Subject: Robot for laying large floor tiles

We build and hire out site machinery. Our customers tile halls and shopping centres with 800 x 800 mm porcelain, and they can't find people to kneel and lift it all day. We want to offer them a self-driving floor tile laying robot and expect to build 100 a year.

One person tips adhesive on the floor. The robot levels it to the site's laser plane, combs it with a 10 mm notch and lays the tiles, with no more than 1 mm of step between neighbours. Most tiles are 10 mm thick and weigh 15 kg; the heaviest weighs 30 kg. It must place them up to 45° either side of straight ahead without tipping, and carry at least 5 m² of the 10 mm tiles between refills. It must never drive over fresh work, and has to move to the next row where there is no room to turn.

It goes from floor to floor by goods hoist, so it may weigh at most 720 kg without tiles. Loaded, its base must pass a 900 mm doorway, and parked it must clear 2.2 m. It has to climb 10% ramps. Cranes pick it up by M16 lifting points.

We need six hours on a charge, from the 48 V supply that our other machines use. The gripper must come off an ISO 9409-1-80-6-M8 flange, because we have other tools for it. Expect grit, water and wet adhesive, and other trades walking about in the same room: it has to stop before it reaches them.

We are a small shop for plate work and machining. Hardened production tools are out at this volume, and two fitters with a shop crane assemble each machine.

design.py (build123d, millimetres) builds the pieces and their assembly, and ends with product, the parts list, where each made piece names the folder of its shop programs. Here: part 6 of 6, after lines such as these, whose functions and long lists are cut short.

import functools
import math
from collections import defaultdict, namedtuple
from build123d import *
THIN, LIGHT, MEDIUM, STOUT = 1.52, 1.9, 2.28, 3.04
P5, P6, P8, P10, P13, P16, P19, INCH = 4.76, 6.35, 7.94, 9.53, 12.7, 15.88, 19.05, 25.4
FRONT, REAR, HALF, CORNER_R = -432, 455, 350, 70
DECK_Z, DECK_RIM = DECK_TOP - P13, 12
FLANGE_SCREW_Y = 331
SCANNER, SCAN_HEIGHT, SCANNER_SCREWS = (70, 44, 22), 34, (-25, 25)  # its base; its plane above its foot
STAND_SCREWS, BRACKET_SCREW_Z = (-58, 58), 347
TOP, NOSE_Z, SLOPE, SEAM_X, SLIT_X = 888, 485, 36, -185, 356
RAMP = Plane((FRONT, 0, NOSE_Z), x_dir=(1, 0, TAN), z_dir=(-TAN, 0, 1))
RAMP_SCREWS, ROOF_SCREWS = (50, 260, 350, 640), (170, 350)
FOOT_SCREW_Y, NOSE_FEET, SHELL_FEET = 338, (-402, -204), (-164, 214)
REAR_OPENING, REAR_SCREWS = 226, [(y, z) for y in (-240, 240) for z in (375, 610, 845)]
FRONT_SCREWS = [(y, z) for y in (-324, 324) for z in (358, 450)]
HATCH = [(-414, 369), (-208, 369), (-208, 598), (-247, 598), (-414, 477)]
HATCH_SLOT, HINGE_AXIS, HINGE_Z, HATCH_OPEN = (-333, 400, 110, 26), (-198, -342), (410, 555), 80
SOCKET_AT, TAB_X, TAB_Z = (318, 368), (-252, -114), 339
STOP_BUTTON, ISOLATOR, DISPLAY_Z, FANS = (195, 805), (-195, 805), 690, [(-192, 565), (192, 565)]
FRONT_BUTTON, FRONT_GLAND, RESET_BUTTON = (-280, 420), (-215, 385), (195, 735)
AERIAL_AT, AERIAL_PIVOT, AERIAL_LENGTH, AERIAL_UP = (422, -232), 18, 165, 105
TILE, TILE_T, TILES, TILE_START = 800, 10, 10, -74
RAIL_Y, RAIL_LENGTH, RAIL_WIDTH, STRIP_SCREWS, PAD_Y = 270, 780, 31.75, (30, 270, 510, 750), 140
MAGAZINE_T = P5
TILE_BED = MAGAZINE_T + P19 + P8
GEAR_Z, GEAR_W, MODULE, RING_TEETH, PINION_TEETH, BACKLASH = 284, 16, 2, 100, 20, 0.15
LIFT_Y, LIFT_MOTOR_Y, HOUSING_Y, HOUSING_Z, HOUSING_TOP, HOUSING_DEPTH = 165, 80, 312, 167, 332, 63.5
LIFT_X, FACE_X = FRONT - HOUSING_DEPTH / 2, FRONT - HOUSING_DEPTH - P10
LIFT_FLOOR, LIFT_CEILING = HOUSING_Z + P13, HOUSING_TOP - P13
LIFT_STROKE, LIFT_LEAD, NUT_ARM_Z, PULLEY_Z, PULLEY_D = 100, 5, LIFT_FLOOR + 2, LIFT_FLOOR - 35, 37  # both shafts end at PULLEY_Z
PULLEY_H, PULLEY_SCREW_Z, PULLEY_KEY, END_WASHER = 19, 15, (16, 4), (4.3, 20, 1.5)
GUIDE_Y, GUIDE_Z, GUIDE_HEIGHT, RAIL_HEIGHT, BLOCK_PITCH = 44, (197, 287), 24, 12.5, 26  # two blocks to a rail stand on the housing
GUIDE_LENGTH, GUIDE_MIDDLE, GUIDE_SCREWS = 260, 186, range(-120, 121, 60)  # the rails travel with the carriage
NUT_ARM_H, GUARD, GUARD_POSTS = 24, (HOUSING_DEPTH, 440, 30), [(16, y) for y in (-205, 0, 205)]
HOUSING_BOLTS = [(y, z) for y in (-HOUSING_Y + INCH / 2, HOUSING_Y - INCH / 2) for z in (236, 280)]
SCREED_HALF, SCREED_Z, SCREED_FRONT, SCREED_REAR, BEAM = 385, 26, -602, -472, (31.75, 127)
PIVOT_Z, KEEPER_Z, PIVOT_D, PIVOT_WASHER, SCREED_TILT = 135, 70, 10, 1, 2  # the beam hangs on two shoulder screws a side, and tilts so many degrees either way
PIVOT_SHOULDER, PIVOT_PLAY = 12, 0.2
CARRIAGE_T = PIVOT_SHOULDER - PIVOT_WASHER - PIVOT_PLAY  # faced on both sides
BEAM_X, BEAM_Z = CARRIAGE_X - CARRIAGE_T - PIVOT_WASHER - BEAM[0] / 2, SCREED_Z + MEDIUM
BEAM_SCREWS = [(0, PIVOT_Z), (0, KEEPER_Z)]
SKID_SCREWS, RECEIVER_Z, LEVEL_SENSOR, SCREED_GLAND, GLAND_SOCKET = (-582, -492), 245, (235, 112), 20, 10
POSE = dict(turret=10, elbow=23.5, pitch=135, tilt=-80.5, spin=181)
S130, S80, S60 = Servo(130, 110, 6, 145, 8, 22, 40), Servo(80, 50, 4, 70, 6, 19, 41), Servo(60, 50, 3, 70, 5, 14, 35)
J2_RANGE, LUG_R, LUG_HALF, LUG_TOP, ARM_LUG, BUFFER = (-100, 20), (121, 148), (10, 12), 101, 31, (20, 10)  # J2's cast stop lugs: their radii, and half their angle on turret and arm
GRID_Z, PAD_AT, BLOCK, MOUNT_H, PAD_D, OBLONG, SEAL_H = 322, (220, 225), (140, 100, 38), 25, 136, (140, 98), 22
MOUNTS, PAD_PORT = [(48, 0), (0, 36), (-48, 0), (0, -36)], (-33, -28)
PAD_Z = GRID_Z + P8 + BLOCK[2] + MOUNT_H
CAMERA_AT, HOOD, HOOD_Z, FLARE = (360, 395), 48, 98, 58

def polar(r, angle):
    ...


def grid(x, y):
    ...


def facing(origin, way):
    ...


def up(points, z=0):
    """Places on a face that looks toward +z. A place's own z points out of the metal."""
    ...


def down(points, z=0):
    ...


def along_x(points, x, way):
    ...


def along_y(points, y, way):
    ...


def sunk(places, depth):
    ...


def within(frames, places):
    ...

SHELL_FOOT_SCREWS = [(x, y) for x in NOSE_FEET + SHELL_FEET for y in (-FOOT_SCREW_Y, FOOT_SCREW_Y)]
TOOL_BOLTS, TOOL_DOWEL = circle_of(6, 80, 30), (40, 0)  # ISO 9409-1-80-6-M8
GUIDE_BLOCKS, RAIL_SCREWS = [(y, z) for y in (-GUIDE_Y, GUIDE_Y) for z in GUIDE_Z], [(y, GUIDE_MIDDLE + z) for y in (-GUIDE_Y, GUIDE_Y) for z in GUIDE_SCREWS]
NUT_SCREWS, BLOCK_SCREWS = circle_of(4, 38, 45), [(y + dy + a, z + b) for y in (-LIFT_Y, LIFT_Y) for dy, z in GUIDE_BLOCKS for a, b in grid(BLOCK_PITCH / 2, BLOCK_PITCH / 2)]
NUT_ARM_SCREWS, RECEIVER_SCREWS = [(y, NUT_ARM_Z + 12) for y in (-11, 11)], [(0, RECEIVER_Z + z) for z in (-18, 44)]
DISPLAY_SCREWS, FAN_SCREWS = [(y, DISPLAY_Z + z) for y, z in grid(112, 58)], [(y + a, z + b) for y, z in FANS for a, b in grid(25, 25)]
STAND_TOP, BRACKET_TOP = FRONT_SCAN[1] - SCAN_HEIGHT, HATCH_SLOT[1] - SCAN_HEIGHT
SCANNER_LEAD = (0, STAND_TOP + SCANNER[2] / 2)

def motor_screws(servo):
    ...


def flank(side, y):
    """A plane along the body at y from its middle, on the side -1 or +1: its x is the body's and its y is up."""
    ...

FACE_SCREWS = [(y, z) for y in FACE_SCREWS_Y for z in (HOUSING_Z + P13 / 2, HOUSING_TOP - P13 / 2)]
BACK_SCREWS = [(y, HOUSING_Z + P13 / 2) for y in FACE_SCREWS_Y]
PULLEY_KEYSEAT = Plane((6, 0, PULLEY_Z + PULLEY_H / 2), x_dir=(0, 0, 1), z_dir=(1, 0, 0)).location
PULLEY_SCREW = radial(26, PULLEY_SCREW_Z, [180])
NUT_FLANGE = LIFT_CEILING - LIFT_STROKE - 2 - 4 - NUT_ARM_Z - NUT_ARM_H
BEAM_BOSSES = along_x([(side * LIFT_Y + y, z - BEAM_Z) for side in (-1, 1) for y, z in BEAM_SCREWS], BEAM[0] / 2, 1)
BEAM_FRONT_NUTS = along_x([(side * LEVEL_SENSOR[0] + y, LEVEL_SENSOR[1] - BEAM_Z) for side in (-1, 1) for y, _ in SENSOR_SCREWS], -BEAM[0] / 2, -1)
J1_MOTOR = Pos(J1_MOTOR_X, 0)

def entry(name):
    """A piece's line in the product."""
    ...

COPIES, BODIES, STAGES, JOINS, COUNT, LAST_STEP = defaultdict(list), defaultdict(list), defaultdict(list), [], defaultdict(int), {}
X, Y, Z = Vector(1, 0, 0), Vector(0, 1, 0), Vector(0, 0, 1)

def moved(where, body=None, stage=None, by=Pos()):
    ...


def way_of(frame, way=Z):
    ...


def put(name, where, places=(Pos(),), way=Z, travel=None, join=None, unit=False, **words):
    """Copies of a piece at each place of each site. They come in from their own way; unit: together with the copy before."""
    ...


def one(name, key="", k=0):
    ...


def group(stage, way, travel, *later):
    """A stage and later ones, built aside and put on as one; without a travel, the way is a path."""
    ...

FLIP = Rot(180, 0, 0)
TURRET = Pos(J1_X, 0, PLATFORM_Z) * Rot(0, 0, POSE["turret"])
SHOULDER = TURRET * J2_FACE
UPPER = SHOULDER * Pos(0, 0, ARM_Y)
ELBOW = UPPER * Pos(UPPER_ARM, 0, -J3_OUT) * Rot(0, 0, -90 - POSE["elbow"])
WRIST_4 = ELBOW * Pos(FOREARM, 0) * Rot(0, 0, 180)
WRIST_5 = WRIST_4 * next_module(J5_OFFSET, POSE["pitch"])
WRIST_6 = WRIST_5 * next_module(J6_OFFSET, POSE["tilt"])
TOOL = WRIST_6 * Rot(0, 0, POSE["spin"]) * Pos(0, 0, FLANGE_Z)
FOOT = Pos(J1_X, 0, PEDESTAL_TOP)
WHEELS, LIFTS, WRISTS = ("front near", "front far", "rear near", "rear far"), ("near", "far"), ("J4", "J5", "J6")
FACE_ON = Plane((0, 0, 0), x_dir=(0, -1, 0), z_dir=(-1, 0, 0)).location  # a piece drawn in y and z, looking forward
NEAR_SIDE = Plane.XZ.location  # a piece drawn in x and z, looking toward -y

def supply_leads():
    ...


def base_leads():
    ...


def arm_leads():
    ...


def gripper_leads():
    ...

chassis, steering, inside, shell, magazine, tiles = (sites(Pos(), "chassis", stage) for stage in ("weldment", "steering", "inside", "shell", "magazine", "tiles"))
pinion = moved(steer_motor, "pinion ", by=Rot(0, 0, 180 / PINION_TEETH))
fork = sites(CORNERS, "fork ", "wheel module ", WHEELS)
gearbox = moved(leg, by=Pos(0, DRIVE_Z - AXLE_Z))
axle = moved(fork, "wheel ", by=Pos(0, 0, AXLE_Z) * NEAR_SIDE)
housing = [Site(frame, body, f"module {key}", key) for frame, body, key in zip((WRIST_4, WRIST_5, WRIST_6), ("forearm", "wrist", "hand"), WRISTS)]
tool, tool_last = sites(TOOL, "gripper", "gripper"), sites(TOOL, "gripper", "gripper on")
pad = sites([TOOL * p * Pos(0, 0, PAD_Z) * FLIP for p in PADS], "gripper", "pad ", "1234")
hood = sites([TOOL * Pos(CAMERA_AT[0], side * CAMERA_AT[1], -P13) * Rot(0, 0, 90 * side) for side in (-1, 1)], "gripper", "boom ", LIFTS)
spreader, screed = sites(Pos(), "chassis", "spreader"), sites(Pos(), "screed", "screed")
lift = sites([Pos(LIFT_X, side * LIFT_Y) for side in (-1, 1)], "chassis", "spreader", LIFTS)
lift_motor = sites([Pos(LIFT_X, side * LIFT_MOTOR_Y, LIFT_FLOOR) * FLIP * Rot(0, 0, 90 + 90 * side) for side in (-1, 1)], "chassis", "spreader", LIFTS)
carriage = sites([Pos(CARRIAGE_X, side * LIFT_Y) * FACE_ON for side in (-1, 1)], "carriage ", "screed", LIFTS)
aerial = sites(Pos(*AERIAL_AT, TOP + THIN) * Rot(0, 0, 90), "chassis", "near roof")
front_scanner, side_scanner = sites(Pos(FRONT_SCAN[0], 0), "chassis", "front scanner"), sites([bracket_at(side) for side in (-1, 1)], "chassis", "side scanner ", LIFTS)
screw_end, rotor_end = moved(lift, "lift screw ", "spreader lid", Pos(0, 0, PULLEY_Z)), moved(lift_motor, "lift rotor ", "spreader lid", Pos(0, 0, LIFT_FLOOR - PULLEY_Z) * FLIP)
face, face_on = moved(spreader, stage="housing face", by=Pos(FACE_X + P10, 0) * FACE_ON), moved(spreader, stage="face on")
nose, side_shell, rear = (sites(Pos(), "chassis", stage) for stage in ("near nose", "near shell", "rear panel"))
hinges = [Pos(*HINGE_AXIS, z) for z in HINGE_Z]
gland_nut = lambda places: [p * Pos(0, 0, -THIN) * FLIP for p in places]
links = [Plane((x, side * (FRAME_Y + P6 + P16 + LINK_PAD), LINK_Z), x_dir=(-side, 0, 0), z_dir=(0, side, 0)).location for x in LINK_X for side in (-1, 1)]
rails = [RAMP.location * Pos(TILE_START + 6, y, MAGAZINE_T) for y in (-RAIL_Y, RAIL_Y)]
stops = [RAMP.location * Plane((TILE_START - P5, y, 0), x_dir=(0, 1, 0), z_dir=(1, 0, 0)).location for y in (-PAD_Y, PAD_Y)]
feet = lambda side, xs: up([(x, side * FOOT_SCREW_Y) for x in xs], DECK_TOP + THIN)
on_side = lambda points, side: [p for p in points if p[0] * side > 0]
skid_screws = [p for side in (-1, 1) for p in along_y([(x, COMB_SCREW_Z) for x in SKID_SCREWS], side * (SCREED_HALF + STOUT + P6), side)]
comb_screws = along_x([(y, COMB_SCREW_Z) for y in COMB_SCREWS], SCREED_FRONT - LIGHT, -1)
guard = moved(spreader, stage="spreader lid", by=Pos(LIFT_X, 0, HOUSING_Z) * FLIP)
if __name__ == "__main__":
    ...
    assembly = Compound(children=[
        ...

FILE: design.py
        *put("Cap screw M6x10", moved(hood, stage="camera "), [Pos(0, 0, LIGHT)]),  # Cap screw M6x10
        *put("Camera", moved(hood, stage="camera "), way=-X),  # Camera
        *put("Cap screw M3x6", moved(hood, stage="camera "), along_x([(0, 26), (0, 50)], HOOD / 2, 1)),  # Cap screw M3x6
        *put("Ring light", moved(hood, stage="camera "), [Pos(0, 0, HOOD_Z + P13 + THIN)], travel=60, join=("glue", "Camera hood")),  # Ring light
        *put("Cap screw M8x25", tool_last, up(TOOL_BOLTS, P13)),  # Cap screw M8x25

        *put("Housing floor", spreader, [Pos(LIFT_X, 0, LIFT_FLOOR)]),  # Housing floor
        *put("Housing end", spreader, up([(LIFT_X, side * (HOUSING_Y - INCH / 2)) for side in (-1, 1)])),  # Housing end
        *put("Cap screw M6x20", spreader, within(Pos(LIFT_X, 0), down(grid(16, HOUSING_Y - INCH / 2), HOUSING_Z + 6.5))),  # Cap screw M6x20
        *put("Lift motor", lift_motor, [Rot(0, 0, -90)], -Z),  # Lift motor
        *put("Lift rotor", moved(lift_motor, "lift rotor "), unit=True),  # Lift rotor
        *put("Washer M5", lift_motor, up(motor_screws(S60), P13)),  # Washer M5
        *put("Cap screw M5x25", lift_motor, up(motor_screws(S60), P13 + 1)),  # Cap screw M5x25
        *put("Outer ring 6001", lift, [Pos(0, 0, LIFT_FLOOR - 9)], join=("press", "Housing floor")),  # Outer ring 6001
        *put("Inner ring 6001", moved(lift, "lift screw "), [Pos(0, 0, LIFT_FLOOR - 9)], unit=True),  # Inner ring 6001
        *put("Nut arm", moved(lift, "carriage ", "lift screw "), [Pos(0, 0, NUT_ARM_Z)]),  # Nut arm
        *put("Ball screw", moved(lift, "lift screw ", "lift screw "), travel=80),  # Ball screw
        *put("Ball nut", moved(lift, "carriage ", "lift screw "), [Pos(0, 0, NUT_ARM_Z)], unit=True),  # Ball nut
        *put("Cap screw M4x16", moved(lift, "carriage ", "lift screw "), up(NUT_SCREWS, NUT_ARM_Z + NUT_ARM_H + NUT_FLANGE)),  # Cap screw M4x16
        *put("Inner ring 6001", moved(lift, "lift screw ", "lift screw "), [Pos(0, 0, LIFT_CEILING + 1)], join=("press", "Ball screw")),  # Inner ring 6001
        *put("Outer ring 6001", moved(lift, stage="lift screw "), [Pos(0, 0, LIFT_CEILING + 1)], unit=True),  # Outer ring 6001
        *put("Housing lid", moved(spreader, stage="spreader lid"), [Pos(LIFT_X, 0, LIFT_CEILING) * FLIP], -Z),  # Housing lid
        *put("Cap screw M6x20", moved(spreader, stage="spreader lid"), within(Pos(LIFT_X, 0), up(grid(16, HOUSING_Y - INCH / 2), HOUSING_TOP - 6.5))),  # Cap screw M6x20
        *put("Pulley key", moved(lift, "lift screw ", "spreader lid"), sunk([PULLEY_KEYSEAT], 2.5)),  # Pulley key
        *put("Screw pulley", screw_end, way=-Z),  # Screw pulley
        *put("Motor pulley", rotor_end, way=-Z),  # Motor pulley
        *put("End washer", screw_end + rotor_end, down([(0, 0)])),  # End washer
        *put("Button screw M4x10", screw_end + rotor_end, down([(0, 0)], -END_WASHER[2])),  # Button screw M4x10
        *put("Set screw M4x8", screw_end, PULLEY_SCREW),  # Set screw M4x8
        *put("Set screw M4x6", rotor_end, PULLEY_SCREW),  # Set screw M4x6
        *put("Lift belt", moved(spreader, stage="spreader lid"), up([(LIFT_X, -LIFT_Y), (LIFT_X, LIFT_MOTOR_Y)], PULLEY_Z), in_place="wound"),  # Lift belt
        *put("Guard post", guard, up(GUARD_POSTS)),  # Guard post
        *put("Belt guard", guard),  # Belt guard
        *put("Button screw M5x10", guard, up(GUARD_POSTS, GUARD[2] + THIN)),  # Button screw M5x10
        *put("Housing face", face),  # Housing face
        *put("Guide block", face, down([(y + dy, z) for y in (-LIFT_Y, LIFT_Y) for dy, z in GUIDE_BLOCKS], P10 + GUIDE_HEIGHT), -Z),  # Guide block
        *put("Cap screw M4x12", face, down(BLOCK_SCREWS, 4.5)),  # Cap screw M4x12
        *put("Button screw M5x20", face_on, along_x(FACE_SCREWS, FACE_X, -1)),  # Button screw M5x20
        *put("Housing back", face_on, way=X),  # Housing back
        *put("Button screw M5x12", face_on, along_x(BACK_SCREWS, FRONT + THIN, 1)),  # Button screw M5x12
        *put("Cap screw M12x90", moved(spreader, stage="spreader on"), along_x(HOUSING_BOLTS, FACE_X, -1)),  # Cap screw M12x90
        *put("Screed pan", screed),  # Screed pan
        *put("Screed beam", screed, [Pos(BEAM_X, 0, BEAM_Z)], join=("weld", "Screed pan")),  # Screed beam
        *put("Pivot boss", screed, within(Pos(BEAM_X, 0, BEAM_Z), BEAM_BOSSES), join=("weld", "Screed beam")),  # Pivot boss
        *put("Screed end", screed, [flank(-1, SCREED_HALF).location, flank(1, SCREED_HALF + STOUT).location], Y, 150, join=[("weld", "Screed pan"), ("weld", "Screed beam")]),  # Screed end
        *put("Rivet nut M4", screed, within(Pos(BEAM_X, 0, BEAM_Z), BEAM_FRONT_NUTS), join=("crimp", "Screed beam")),  # Rivet nut M4
        *put("Skid", screed, [flank(-1, SCREED_HALF + STOUT).location, flank(1, SCREED_HALF + STOUT + P6).location], -Y),  # Skid
        *put("Button screw M5x16", screed, skid_screws),  # Button screw M5x16
        *put("Lock nut M5", screed, [p * FLIP for p in sunk(skid_screws, P6 + STOUT)]),  # Lock nut M5
        *put("Comb", screed, [Pos(SCREED_FRONT, 0) * FACE_ON]),  # Comb
        *put("Button screw M5x12", screed, comb_screws),  # Button screw M5x12
        *put("Lock nut M5", screed, [p * FLIP for p in sunk(comb_screws, LIGHT + MEDIUM)]),  # Lock nut M5
        *put("Level sensor", screed, [Pos(BEAM_X - BEAM[0] / 2, side * LEVEL_SENSOR[0], LEVEL_SENSOR[1]) * FACE_ON for side in (-1, 1)]),  # Level sensor
        *put("Cap screw M4x14", screed, sunk(within(Pos(BEAM_X, 0, BEAM_Z), BEAM_FRONT_NUTS), -3)),  # Cap screw M4x14
        *put("Gland socket", screed, [Pos(BEAM_X, 0, BEAM_Z + BEAM[1])], join=("weld", "Screed beam")),  # Gland socket
        *put("Beam gland", screed, [Pos(BEAM_X, 0, BEAM_Z + BEAM[1] + GLAND_SOCKET)]),  # Beam gland
        *put("Pivot washer", moved(carriage, "screed"), up(BEAM_SCREWS, CARRIAGE_T), -Z),  # Pivot washer
        *put("Carriage", carriage[:1], way=-Z),  # Carriage
        *put("Slotted carriage", carriage[1:], way=-Z),  # Slotted carriage
        *put("Pivot screw", moved(carriage, "screed"), down(BEAM_SCREWS, -PIVOT_PLAY)),  # Pivot screw
        *put("Guide rail", carriage, down([(y, GUIDE_MIDDLE) for y in (-GUIDE_Y, GUIDE_Y)])),  # Guide rail
        *put("Cap screw M4x16", carriage, down(RAIL_SCREWS, 5.3 - RAIL_HEIGHT)),  # Cap screw M4x16
        *put("Cap screw M5x16", moved(carriage, stage="screed on"), up(NUT_ARM_SCREWS, CARRIAGE_T - 5.5)),  # Cap screw M5x16
        *put("Laser receiver", moved(carriage, stage="screed on"), [Pos(0, RECEIVER_Z, CARRIAGE_T)]),  # Laser receiver
        *put("Cap screw M4x30", moved(carriage, stage="screed on"), up(RECEIVER_SCREWS, CARRIAGE_T + 24)),  # Cap screw M4x30

        *put("Near shell", side_shell),  # Near shell
        *put("Shell tab", side_shell, [flank(-1, HALF).location * Pos(TAB_X[1], TAB_Z)], join=("weld", "Near shell")),  # Shell tab
        *put("Clinch nut", side_shell, feet(-1, SHELL_FEET) + along_x(on_side(REAR_SCREWS, -1), REAR - THIN, -1), travel=8, join=("press", "Near shell")),  # Clinch nut
        *put("Charge socket", side_shell, along_y([SOCKET_AT], -HALF, -1)),  # Charge socket
        *put("Panel nut", side_shell, gland_nut(along_y([SOCKET_AT], -HALF, -1)), travel=30),  # Panel nut
        *put("Far shell", moved(shell, stage="far shell")),  # Far shell
        *put("Clinch nut", moved(shell, stage="far shell"), feet(1, SHELL_FEET) + along_x(on_side(REAR_SCREWS, 1), REAR - THIN, -1), travel=8, join=("press", "Far shell")),  # Clinch nut
        *put("Near nose", nose),  # Near nose
        *put("Shell tab", nose, [flank(-1, HALF).location * Pos(TAB_X[0], TAB_Z)], join=("weld", "Near nose")),  # Shell tab
        *put("Hinge leaf", nose, hinges, Y, join=("weld", "Near nose")),  # Hinge leaf
        *put("Hinge arm", moved(nose, "hatch"), hinges, unit=True),  # Hinge arm
        *put("Clinch nut", nose, feet(-1, NOSE_FEET) + along_x(on_side(FRONT_SCREWS, -1), FRONT + 2 * THIN, 1), travel=8, join=("press", "Near nose")),  # Clinch nut
        *put("Hatch", moved(nose, "hatch"), [flank(-1, HALF - THIN).location]),  # Hatch
        *put("Button screw M3x5", moved(nose, "hatch"), along_y([(HINGE_AXIS[0] - 36, z + dz) for z in HINGE_Z for dz in (-22, 22)], -HALF, -1)),  # Button screw M3x5
        *put("Hatch catch", nose, [Plane((HATCH[0][0] + 1, THIN - HALF, 420), x_dir=(1, 0, 0), z_dir=(0, 1, 0)).location], join=("glue", "Near nose")),  # Hatch catch
        *put("Far nose", moved(shell, stage="far nose")),  # Far nose
        *put("Clinch nut", moved(shell, stage="far nose"), feet(1, NOSE_FEET) + along_x(on_side(FRONT_SCREWS, 1), FRONT + 2 * THIN, 1), travel=8, join=("press", "Far nose")),  # Clinch nut
        *put("Cap screw M5x20", shell, down(SHELL_FOOT_SCREWS, DECK_Z)),  # Cap screw M5x20
        *put("Lifting link", shell, links),  # Lifting link
        *put("Rear panel", rear),  # Rear panel
        *put("Stop button", rear, along_x([STOP_BUTTON], REAR + THIN, 1)),  # Stop button
        *put("Isolator", rear, along_x([ISOLATOR], REAR + THIN, 1)),  # Isolator
        *put("Reset button", rear, along_x([RESET_BUTTON], REAR + THIN, 1)),  # Reset button
        *put("Panel nut", rear, gland_nut(along_x([STOP_BUTTON, ISOLATOR, RESET_BUTTON], REAR + THIN, 1)), travel=40),  # Panel nut
        *put("Display", rear, [Plane.YZ.offset(REAR + THIN).location * Pos(0, DISPLAY_Z)]),  # Display
        *put("Button screw M4x8", rear, along_x(DISPLAY_SCREWS, REAR, -1)),  # Button screw M4x8
        *put("Fan", rear, [Pos(REAR, y, z) * FACE_ON for y, z in FANS]),  # Fan
        *put("Button screw M4x12", rear, along_x(FAN_SCREWS, REAR + THIN, 1)),  # Button screw M4x12
        *put("Front panel", moved(shell, stage="front panel")),  # Front panel
        *put("Stop button", moved(shell, stage="front panel"), along_x([FRONT_BUTTON], FRONT, -1)),  # Stop button
        *put("Box grommet", moved(shell, stage="front panel"), along_x([SCANNER_LEAD], FRONT, -1), join=("snap", "Front panel")),  # Box grommet
        *put("Panel gland", moved(shell, stage="front panel"), along_x([FRONT_GLAND], FRONT, -1)),  # Panel gland
        *put("Panel nut", moved(shell, stage="front panel"), gland_nut(along_x([FRONT_GLAND, FRONT_BUTTON], FRONT, -1)), travel=40),  # Panel nut
        *put("Scanner stand", front_scanner),  # Scanner stand
        *put("Scanner", front_scanner, [Pos(0, 0, STAND_TOP) * Rot(0, 0, 90)]),  # Scanner
        *put("Button screw M4x10", front_scanner, down([(0, y) for y in SCANNER_SCREWS], STAND_TOP - MEDIUM)),  # Button screw M4x10
        *put("Button screw M5x12", moved(front_scanner, stage="front scanner on"), up([(0, y) for y in STAND_SCREWS], HOUSING_TOP + MEDIUM)),  # Button screw M5x12
        *put("Button screw M5x8", moved(shell, stage="panel screws"), along_x(REAR_SCREWS, REAR + THIN, 1) + along_x(FRONT_SCREWS, FRONT, -1)),  # Button screw M5x8
        *put("Near roof", moved(shell, stage="near roof"), [Pos(0, 0, TOP)]),  # Near roof
        *put("Aerial", aerial),  # Aerial
        *put("Aerial whip", moved(aerial, "aerial"), [Pos(0, 0, AERIAL_PIVOT)], unit=True),  # Aerial whip
        *put("Aerial nut", moved(shell, stage="near roof"), down([AERIAL_AT], TOP)),  # Aerial nut
        *put("Far roof", moved(shell, stage="roof"), [Pos(0, 0, TOP)], Y),  # Far roof
        *put("Button screw M6x10", moved(shell, stage="roof"), up([(x, y) for x in ROOF_SCREWS for y in (-FLANGE_SCREW_Y, FLANGE_SCREW_Y)], TOP + THIN)),  # Button screw M6x10
        *put("Magazine deck", magazine, [RAMP.location]),  # Magazine deck
        *put("Magazine rail", magazine, sunk(rails, -P19 / 2), join=("weld", "Magazine deck")),  # Magazine rail
        *put("Rivet nut M5", magazine, within(rails, up([(s, 0) for s in STRIP_SCREWS], P19)), join=("crimp", "Magazine rail")),  # Rivet nut M5
        *put("Wear strip", magazine, sunk(rails, -P19)),  # Wear strip
        *put("Sunk screw M5x20", magazine, within(rails, up([(s, 0) for s in STRIP_SCREWS], P19 + P8))),  # Sunk screw M5x20
        *put("Tile stop", magazine, stops),  # Tile stop
        *put("Sunk screw M5x10", magazine, within(stops, up([(0, 45), (0, 110)], P5))),  # Sunk screw M5x10
        *put("Button screw M6x14", moved(magazine, stage="magazine on"), within(RAMP.location, up([(s, y) for s in RAMP_SCREWS for y in (-FLANGE_SCREW_Y, FLANGE_SCREW_Y)], MAGAZINE_T))),  # Button screw M6x14
        *put("Tile", tiles, [RAMP.location * Pos(TILE_START, 0, TILE_BED + k * TILE_T) for k in range(TILES)], Y, 850),  # Tile
    ])


    def hinge(name, on, moves, frame, limits=None, **words):
        return {"name": name, "type": "hinge", "on": on, "moves": moves, "at": list(frame.position), "axis": way_of(frame), **({"range": list(limits)} if limits else {}), **words}

    def drive(joint, case, rotor, key, rated, peak, speed, brake=True):
        return {"joint": joint, "by": [one(case, key), one(rotor, key)], "rated": rated, "peak": peak, "speed": speed, "brake": brake}

    def arm(pose, seconds, **others):
        return {"move": {**{f"J{k + 1}": angle for k, angle in enumerate(pose)}, **others}, "seconds": seconds}

    over_tiles, on_tiles, swung_out = (-1.4, -10.9, 10.8, 32.8, -4.5, 6), (0, -9.4, -8.4, 50.7, -3.6, 7.1), (-2.8, -22.3, 26.6, 64.2, -9.5, 6.2)
    over_bed, on_bed, next_row = (-3.7, -70, 44.8, 93.7, -9.5, 5.3), (-3.7, -85.1, 56.1, 97.6, -9.5, 5.3), (41, -55, 28, 95.6, -9.5, 50)
    size_of = dict(zip(WRISTS, ("Wrist", "Wrist", "Hand")))
    pivots = [s.frame * Pos(0, PIVOT_Z, CARRIAGE_T / 2) for s in carriage]
    both_lifts = lambda height: {f"lift {key}": height for key in LIFTS}
    arm_axes = (("J1", "chassis", "turret", FOOT, (-170 - POSE["turret"], 170 - POSE["turret"])), ("J2", "turret", "upper arm", SHOULDER, J2_RANGE),
                ("J3", "upper arm", "forearm", ELBOW, (40 - 90 + POSE["elbow"], 170 - 90 + POSE["elbow"])), ("J4", "forearm", "wrist", WRIST_4, (-180, 180)),
                ("J5", "wrist", "hand", WRIST_5, (-180, 180)), ("J6", "hand", "gripper", WRIST_6, (-180, 180)))
    rotor_axes = (("chassis", FOOT * J1_MOTOR), ("turret", SHOULDER), ("forearm", ELBOW), ("forearm", WRIST_4), ("wrist", WRIST_5), ("hand", WRIST_6))

    product = {
        "name": "P900 floor tile laying robot",
        "yearly": 100,
        "pieces": {name: entry(name) for name in COUNT},
        "bodies": dict(BODIES),
        "joins": [*JOINS, *([upper_tile, lower_tile, "rests"] for lower_tile, upper_tile in zip([one("Wear strip"), *COPIES["Tile", ""]], COPIES["Tile", ""])), [one("Tile"), one("Wear strip", k=1), "rests"],
                  *(join for key in LIFTS for join in ([one("Outer ring 6001", key, 1), one("Housing lid"), "press"], [one("Inner ring 6001", key), one("Ball screw", key), "press"]))],
        # Tiles are laid within 45 degrees of straight ahead: there the robot stands a tilt of 11 degrees with 30 kg and an empty magazine. To the side and rear the safety controller limits the reach, and the tilt sensor stops it
        "joints": [
            *(hinge(*axis) for axis in arm_axes[:5]), hinge(*arm_axes[5], after={"J4": 95, "J5": -15}),  # the camera booms swing round once the gripper points away from the forearm
            *(hinge(f"rotor {axis[0]}", on, f"rotor {axis[0]}", frame) for axis, (on, frame) in zip(arm_axes, rotor_axes)),
            *(hinge(f"steer {s.key}", "chassis", s.body, s.frame, (-135, 135)) for s in fork),
            *(hinge(s.body, "chassis", s.body, s.frame * FLIP) for s in pinion),
            *(hinge(s.body, f"fork {s.key}", s.body, Pos(s.frame.position) * NEAR_SIDE) for s in [*axle, *moved(gearbox, "drive shaft ")]),
            *({"name": f"lift {s.key}", "type": "slide", "on": "chassis", "moves": s.body, "at": list((s.frame * Pos(0, sum(GUIDE_Z) / 2)).position), "axis": [0, 0, 1], "range": [0, LIFT_STROKE],
               "after": {"screed tilt": 0}} for s in carriage),  # through their whole stroke the two lifts run together, with the screed level
            hinge("screed tilt", "carriage near", "screed", pivots[0], (-SCREED_TILT, SCREED_TILT), after={"lift near": LIFT_STROKE / 2}),
            *(hinge(s.body, "chassis", s.body, Pos(s.frame.position)) for s in [*moved(lift, "lift screw "), *moved(lift_motor, "lift rotor ")]),
            hinge("hatch", "chassis", "hatch", hinges[0], (0, HATCH_OPEN), holds_by=[one("Hatch catch"), one("Hatch")]),
            hinge("aerial", "chassis", "aerial", aerial[0].frame * facing((0, 0, AERIAL_PIVOT), X), (0, AERIAL_UP), holds_by=[one("Aerial"), one("Aerial whip")]),
        ],
        "loops": [{"between": ["carriage far", "screed"], "type": "slot", "at": list(pivots[1].position), "axis": way_of(pivots[1]), "along": [0, 1, 0]}],
        "couples": [
            *({"follows": f"rotor {axis}", "drive": axis, "ratio": ratio, "between": [one(f"{axis} input gear"), one(f"{axis} reducer carrier")], "unit": True} for axis, ratio in (("J1", -120), ("J2", 160), ("J3", 160))),
            *({"follows": f"rotor {axis}", "drive": axis, "ratio": ratio, "between": [one(f"{size_of[axis]} wave generator", axis), one(f"{size_of[axis]} circular spline", axis)], "unit": True} for axis, ratio in zip(WRISTS, (161, 161, 101))),
            *({"follows": f"pinion {key}", "drive": f"steer {key}", "ratio": -RING_TEETH / PINION_TEETH, "between": [one("Steering pinion", key), one("Steering gear", key)]} for key in WHEELS),
            *({"follows": f"drive shaft {key}", "drive": f"wheel {key}", "between": [one("Drive sprocket", key), one("Wheel sprocket", key)], "belt": one("Chain", key)} for key in WHEELS),
            *({"follows": f"lift screw {key}", "drive": f"lift {key}", "ratio": -360 / LIFT_LEAD, "between": [one("Ball screw", key), one("Ball nut", key)], "unit": True} for key in LIFTS),
            *({"follows": f"lift rotor {key}", "drive": f"lift screw {key}", "between": [one("Motor pulley", key), one("Screw pulley", key)], "belt": one("Lift belt", k=k)} for k, key in enumerate(LIFTS)),
        ],
        "drives": [
            *(drive(axis, f"{axis} motor", f"{axis} rotor", "", *rating) for axis, rating in (("J1", (800, 2000, 90)), ("J2", (1600, 3400, 70)), ("J3", (780, 1960, 90)))),
            *(drive(axis, f"{size_of[axis]} stator", f"{size_of[axis]} rotor", axis, *rating) for axis, rating in zip(WRISTS, ((275, 480, 110), (275, 480, 110), (70, 160, 120)))),
            *(drive(f"steer {key}", "Steering motor", "Steering rotor", key, 60, 150, 60, False) for key in WHEELS),
            *(drive(f"wheel {key}", "Wheel motor", "Wheel motor shaft", key, 45, 130, 286) for key in WHEELS),
            *(drive(f"lift {key}", "Lift motor", "Lift rotor", key, 680, 2000, 20) for key in LIFTS),
        ],
        "tools": [{"on": one("Gripper frame"), "at": list((TOOL * Pos(0, 0, PAD_Z + P13 + SEAL_H)).position), "payload_kg": 30}],
        "rolls": {"along": [1, 0, 0], "wheels": [[f"wheel {key}", one("Wheel", key)] for key in WHEELS]},
        "order": [
            *STAGES["weldment"], *STAGES["steering"],
            *(step for s in axle for step in group(f"wheel module {s.key}", -Z, 340, group(f"axle {s.key}", way_of(s.frame, -Z), 150), f"chain {s.key}")),
            *group("battery", Z, 900), *STAGES["inside"], *group("electrical plate", Z, 620), *STAGES["plate screws"],
            *(step for s in side_scanner for step in group(s.stage, way_of(s.frame, Y), 80)), *STAGES["side scanners on"],
            *group("arm base", Z, 460, group("J1 motor", -Z, 60), "J1 motor on"), *group("turret stop", Z, 60), *STAGES["J1 on"], *group("turret casting", Z, 60), *STAGES["arm"],
            *group("spreader", -X, 120, *(group(f"lift screw {key}", Z, 200) for key in LIFTS), "spreader lid", group("housing face", -X, 60), "face on"), *STAGES["spreader on"],
            *group("screed", -Z, 160), *STAGES["screed on"],  # the chassis is still on its trestles: the rails go up into their blocks
            *(step for stage, way in (("near shell", -Y), ("far shell", Y), ("near nose", -Y), ("far nose", Y)) for step in group(stage, way, 160)), *STAGES["shell"],
            *group("rear panel", X, 60), *group("front panel", -X, 40), *STAGES["panel screws"], *group("front scanner", Z, 120), *STAGES["front scanner on"],
            *group("near roof", [[0, 0, 12], [0, -380, 0]], None), *STAGES["roof"],
            *group("magazine", way_of(RAMP.location), 40), *STAGES["magazine on"],
            *group("J2 motor", way_of(SHOULDER, -Z), 220), *STAGES["J2 motor on"], *STAGES["upper arm"],
            *group("elbow", way_of(ELBOW, -Z), 60, group("J3 motor", way_of(ELBOW, -Z), 180), "J3 motor on", "elbow cover"), *STAGES["arm covers"],
            *group("junction box", way_of(UPPER, -Z), 120), *group("turret cover", way_of(TURRET, -Y), 240), *STAGES["cover screws"],
            *group("forearm", way_of(ELBOW, X), 60), *STAGES["forearm on"],
            *(step for s in housing for step in [*group(f"module {s.key}", way_of(s.frame, -X), 40, group(f"rotor {s.key}", way_of(s.frame, -Z), 160), f"closing {s.key}"), *STAGES[f"joined {s.key}"]]),
            *group("gripper top", way_of(TOOL), 20), *STAGES["gripper on"],
            *group("gripper", [way_of(TOOL, 160 * Z), way_of(TOOL, -900 * Y)], None, group("tool box", way_of(TOOL, -Z), 100), "tool box on"), *STAGES["frame on"],
            *(step for s in pad for step in group(f"pad {s.key}", way_of(TOOL), 40)), *STAGES["pads on"],
            *(step for key in LIFTS for step in group(f"boom {key}", way_of(TOOL, -Z), 20, group(f"hood {key}", way_of(TOOL), 40), f"camera {key}")), *STAGES["booms on"],
            *STAGES["tiles"],
        ],
        "show": [
            arm(over_tiles, 0.8), arm(on_tiles, 0.5), arm(over_tiles, 0.5), arm(swung_out, 0.9, roll=400), arm(over_bed, 0.9), arm(on_bed, 0.6), arm(over_bed, 0.5, **both_lifts(60)),
            arm(next_row, 1, **{f"steer {key}": 90 for key in WHEELS}), arm(swung_out, 0.8, **{f"steer {key}": 0 for key in WHEELS}), arm((0,) * 6, 0.9, **both_lifts(0)),
        ],
        # Rails
        #   48 V, 200 A: battery 51.2 V 180 Ah > main fuse > isolator > contactor > bus block (12 mm leads). Each drive has a fused way and a pair of leads of its own:
        #     J2 70 A on 16 mm2 (9 mm), J1 and J3 50 A on 10 mm2 (8 mm), each twin drive 25 A and the braking chopper 30 A on 4 mm2 (6 mm), the wrist 30 A
        #     the precharge unit fills the drives' 20 mF to 95% in 1.5 s before the contactor closes; only the wrist boards' 3 W hang on it, which leaves 49.9 V
        #   charging, 40 A: socket > 50 A fuse > main fuse, so that it charges with the isolator off (7 mm leads). The fuses stand on the pedestal's wall, behind the rear panel
        #   24 V, 20 A, of which 13 are used: isolator > 15 A fuse > converter > power board, whose outlets have plug-in blade fuses: switch, motion controller, computer, fans, pump, the tool's 6 mm lead, and
        #     drives, 3 A: the logic of all eight, 1.4 A on a 3.5 mm lead from plug to plug, so that their encoders and the drive bus stay up through a stop
        #     safety, 5 A: controller 4 W, four scanners 16, side and tilt sensors 3, lamps 6.5, coils 3.5, safe torque off 6 and the wrist boards' logic 3 make 42 W or 1.75 A; 3.3 A while the contactor pulls in
        #   48 V to the wrist, 12 A in work, 33 A for the seconds that all three joints run at rated torque and full speed, and 60 peak: bus block > two 4.2 mm leads of 4 mm2 > a crimp at J4's plug > 3.4 mm leads of 2.5 mm2 to J5 and J6; each board carries only its own current
        #   15 V, 5 V and 3.3 V: made on each wrist board from the 48 V or, while that is off, from the 24 V in the fourth core of its safe torque off lead
        # Motors: each lead carries phases, brake, and encoder pair
        #   J1 (31 A, 78 peak) and J3 (26 A, 65 peak) on 14 mm leads of 4 mm2, J2 (51 A, 110 peak) on a 20 mm lead of 10 mm2: one arm drive each, with its brake output; J2's and J3's pass J1's bore
        #   wheel (10 A, 31 peak) and steering motor (4 A, 13 peak) of each corner: one twin drive; 7 mm lead to the steering motor
        #     the wheel's 9 mm lead loops free for 0.75 m or more from the motor to a clamp on the side frame, so that 135 degrees twist it by 180 a metre. These and the leads through J1 are robot cable for 360 degrees a metre
        #   both lift motors (4 A, 13 peak): the middle twin drive, each on its own axis; 6 mm leads through deck and front beam
        #   J4, J5 (14.4 A, 25 peak) and J6 (4 A, 10 peak): the wrist board in each cap; an MR30 plug (15 A, 30 peak) and three 2.5 mm leads to the stator, 2.5 mm to the brake; it reads both encoder rings itself
        #   braking resistor: its chopper lies on the bus block, for all drives
        # Commands
        #   computer > network switch > motion controller > drive bus through all eight drives > safety controller, which also has its own lead to the switch (5 mm leads)
        #   motion controller's CAN port > 3 mm lead through J4's, J5's and J6's boards
        #   network switch > 6 mm Ethernet lead > tool switch > tool valve and the three cameras
        # Stop circuit
        #   both stop buttons, four scanners, both side sensors, safety edge and tilt sensor: inputs of the safety controller; after a stop, the reset button on the rear panel frees it
        #   it drops the contactor and two channels of safe torque off: 4 mm leads chained through all eight drives, and a 3 mm lead through the three wrist boards. All brakes close; the 24 V rail stays up
        #   over the drive bus it watches the arm's reach against tipping, blanks the gripper's own sector in the front field, and holds the speed sideways to 0.1 m/s
        #   all four scanners sweep level planes, which close round the robot: 190 degrees in front at 425 above the floor and behind at 186, and 130 degrees through the slot in each nose at 400. The side sensors watch the flanks behind those slots
        #   the fields reach 1.5 m beyond the laid tile while the arm works, and 0.5 m beyond tiles, links and screed while the base moves, which stops in 100 mm ahead or astern and in 12 sideways. The safety edge lies inside these parts and is only a backstop
        # Sensors and outputs
        #   laser receivers and level sensors: motion controller, through the screed's 16 mm conduit; pump: the power board's switch, set by the motion controller
        #   ring lights, height sensors, vibrators and vacuum valve: the tool valve's I/O; lamp and rear light: outputs of the safety controller
        #   the height sensors read how the carried tile lies, the two 3D cameras its joint and step to the laid ones, and the edge camera finds the magazine's top tile
        #   display: vision computer; aerial: network switch; fans: power board
        # Vacuum: pump > tank > 8 mm hose > tool valve > four pads. One 28 mm conduit carries J3's lead with the wrist's four, the other the hose with the tool's two
        "cables": [*supply_leads(), *base_leads(), *arm_leads(), *gripper_leads()],
        "spec": {
            "grams": 650000,
            "size": [None, None, 1950], "volts": 48, "run_hours": 6,
            "mates": [[one("Tool flange", "J6"), "PCD 80"], [one("Link pad"), "M16"]],
            "loads": [{"on": one("Gripper frame"), "newtons": 300}, {"on": one("Magazine deck"), "newtons": 2350}],
            "flows": [{"of": "air", "bar": -0.7, "in": list((s.frame * Pos(PAD_PORT[0], -PAD_PORT[1], 1 - P13)).position), "out": list((s.frame * Pos(PAD_PORT[0], -PAD_PORT[1], 12) * Pos(*polar(15, 135))).position), "bore": 5} for s in pad],
        },
    }
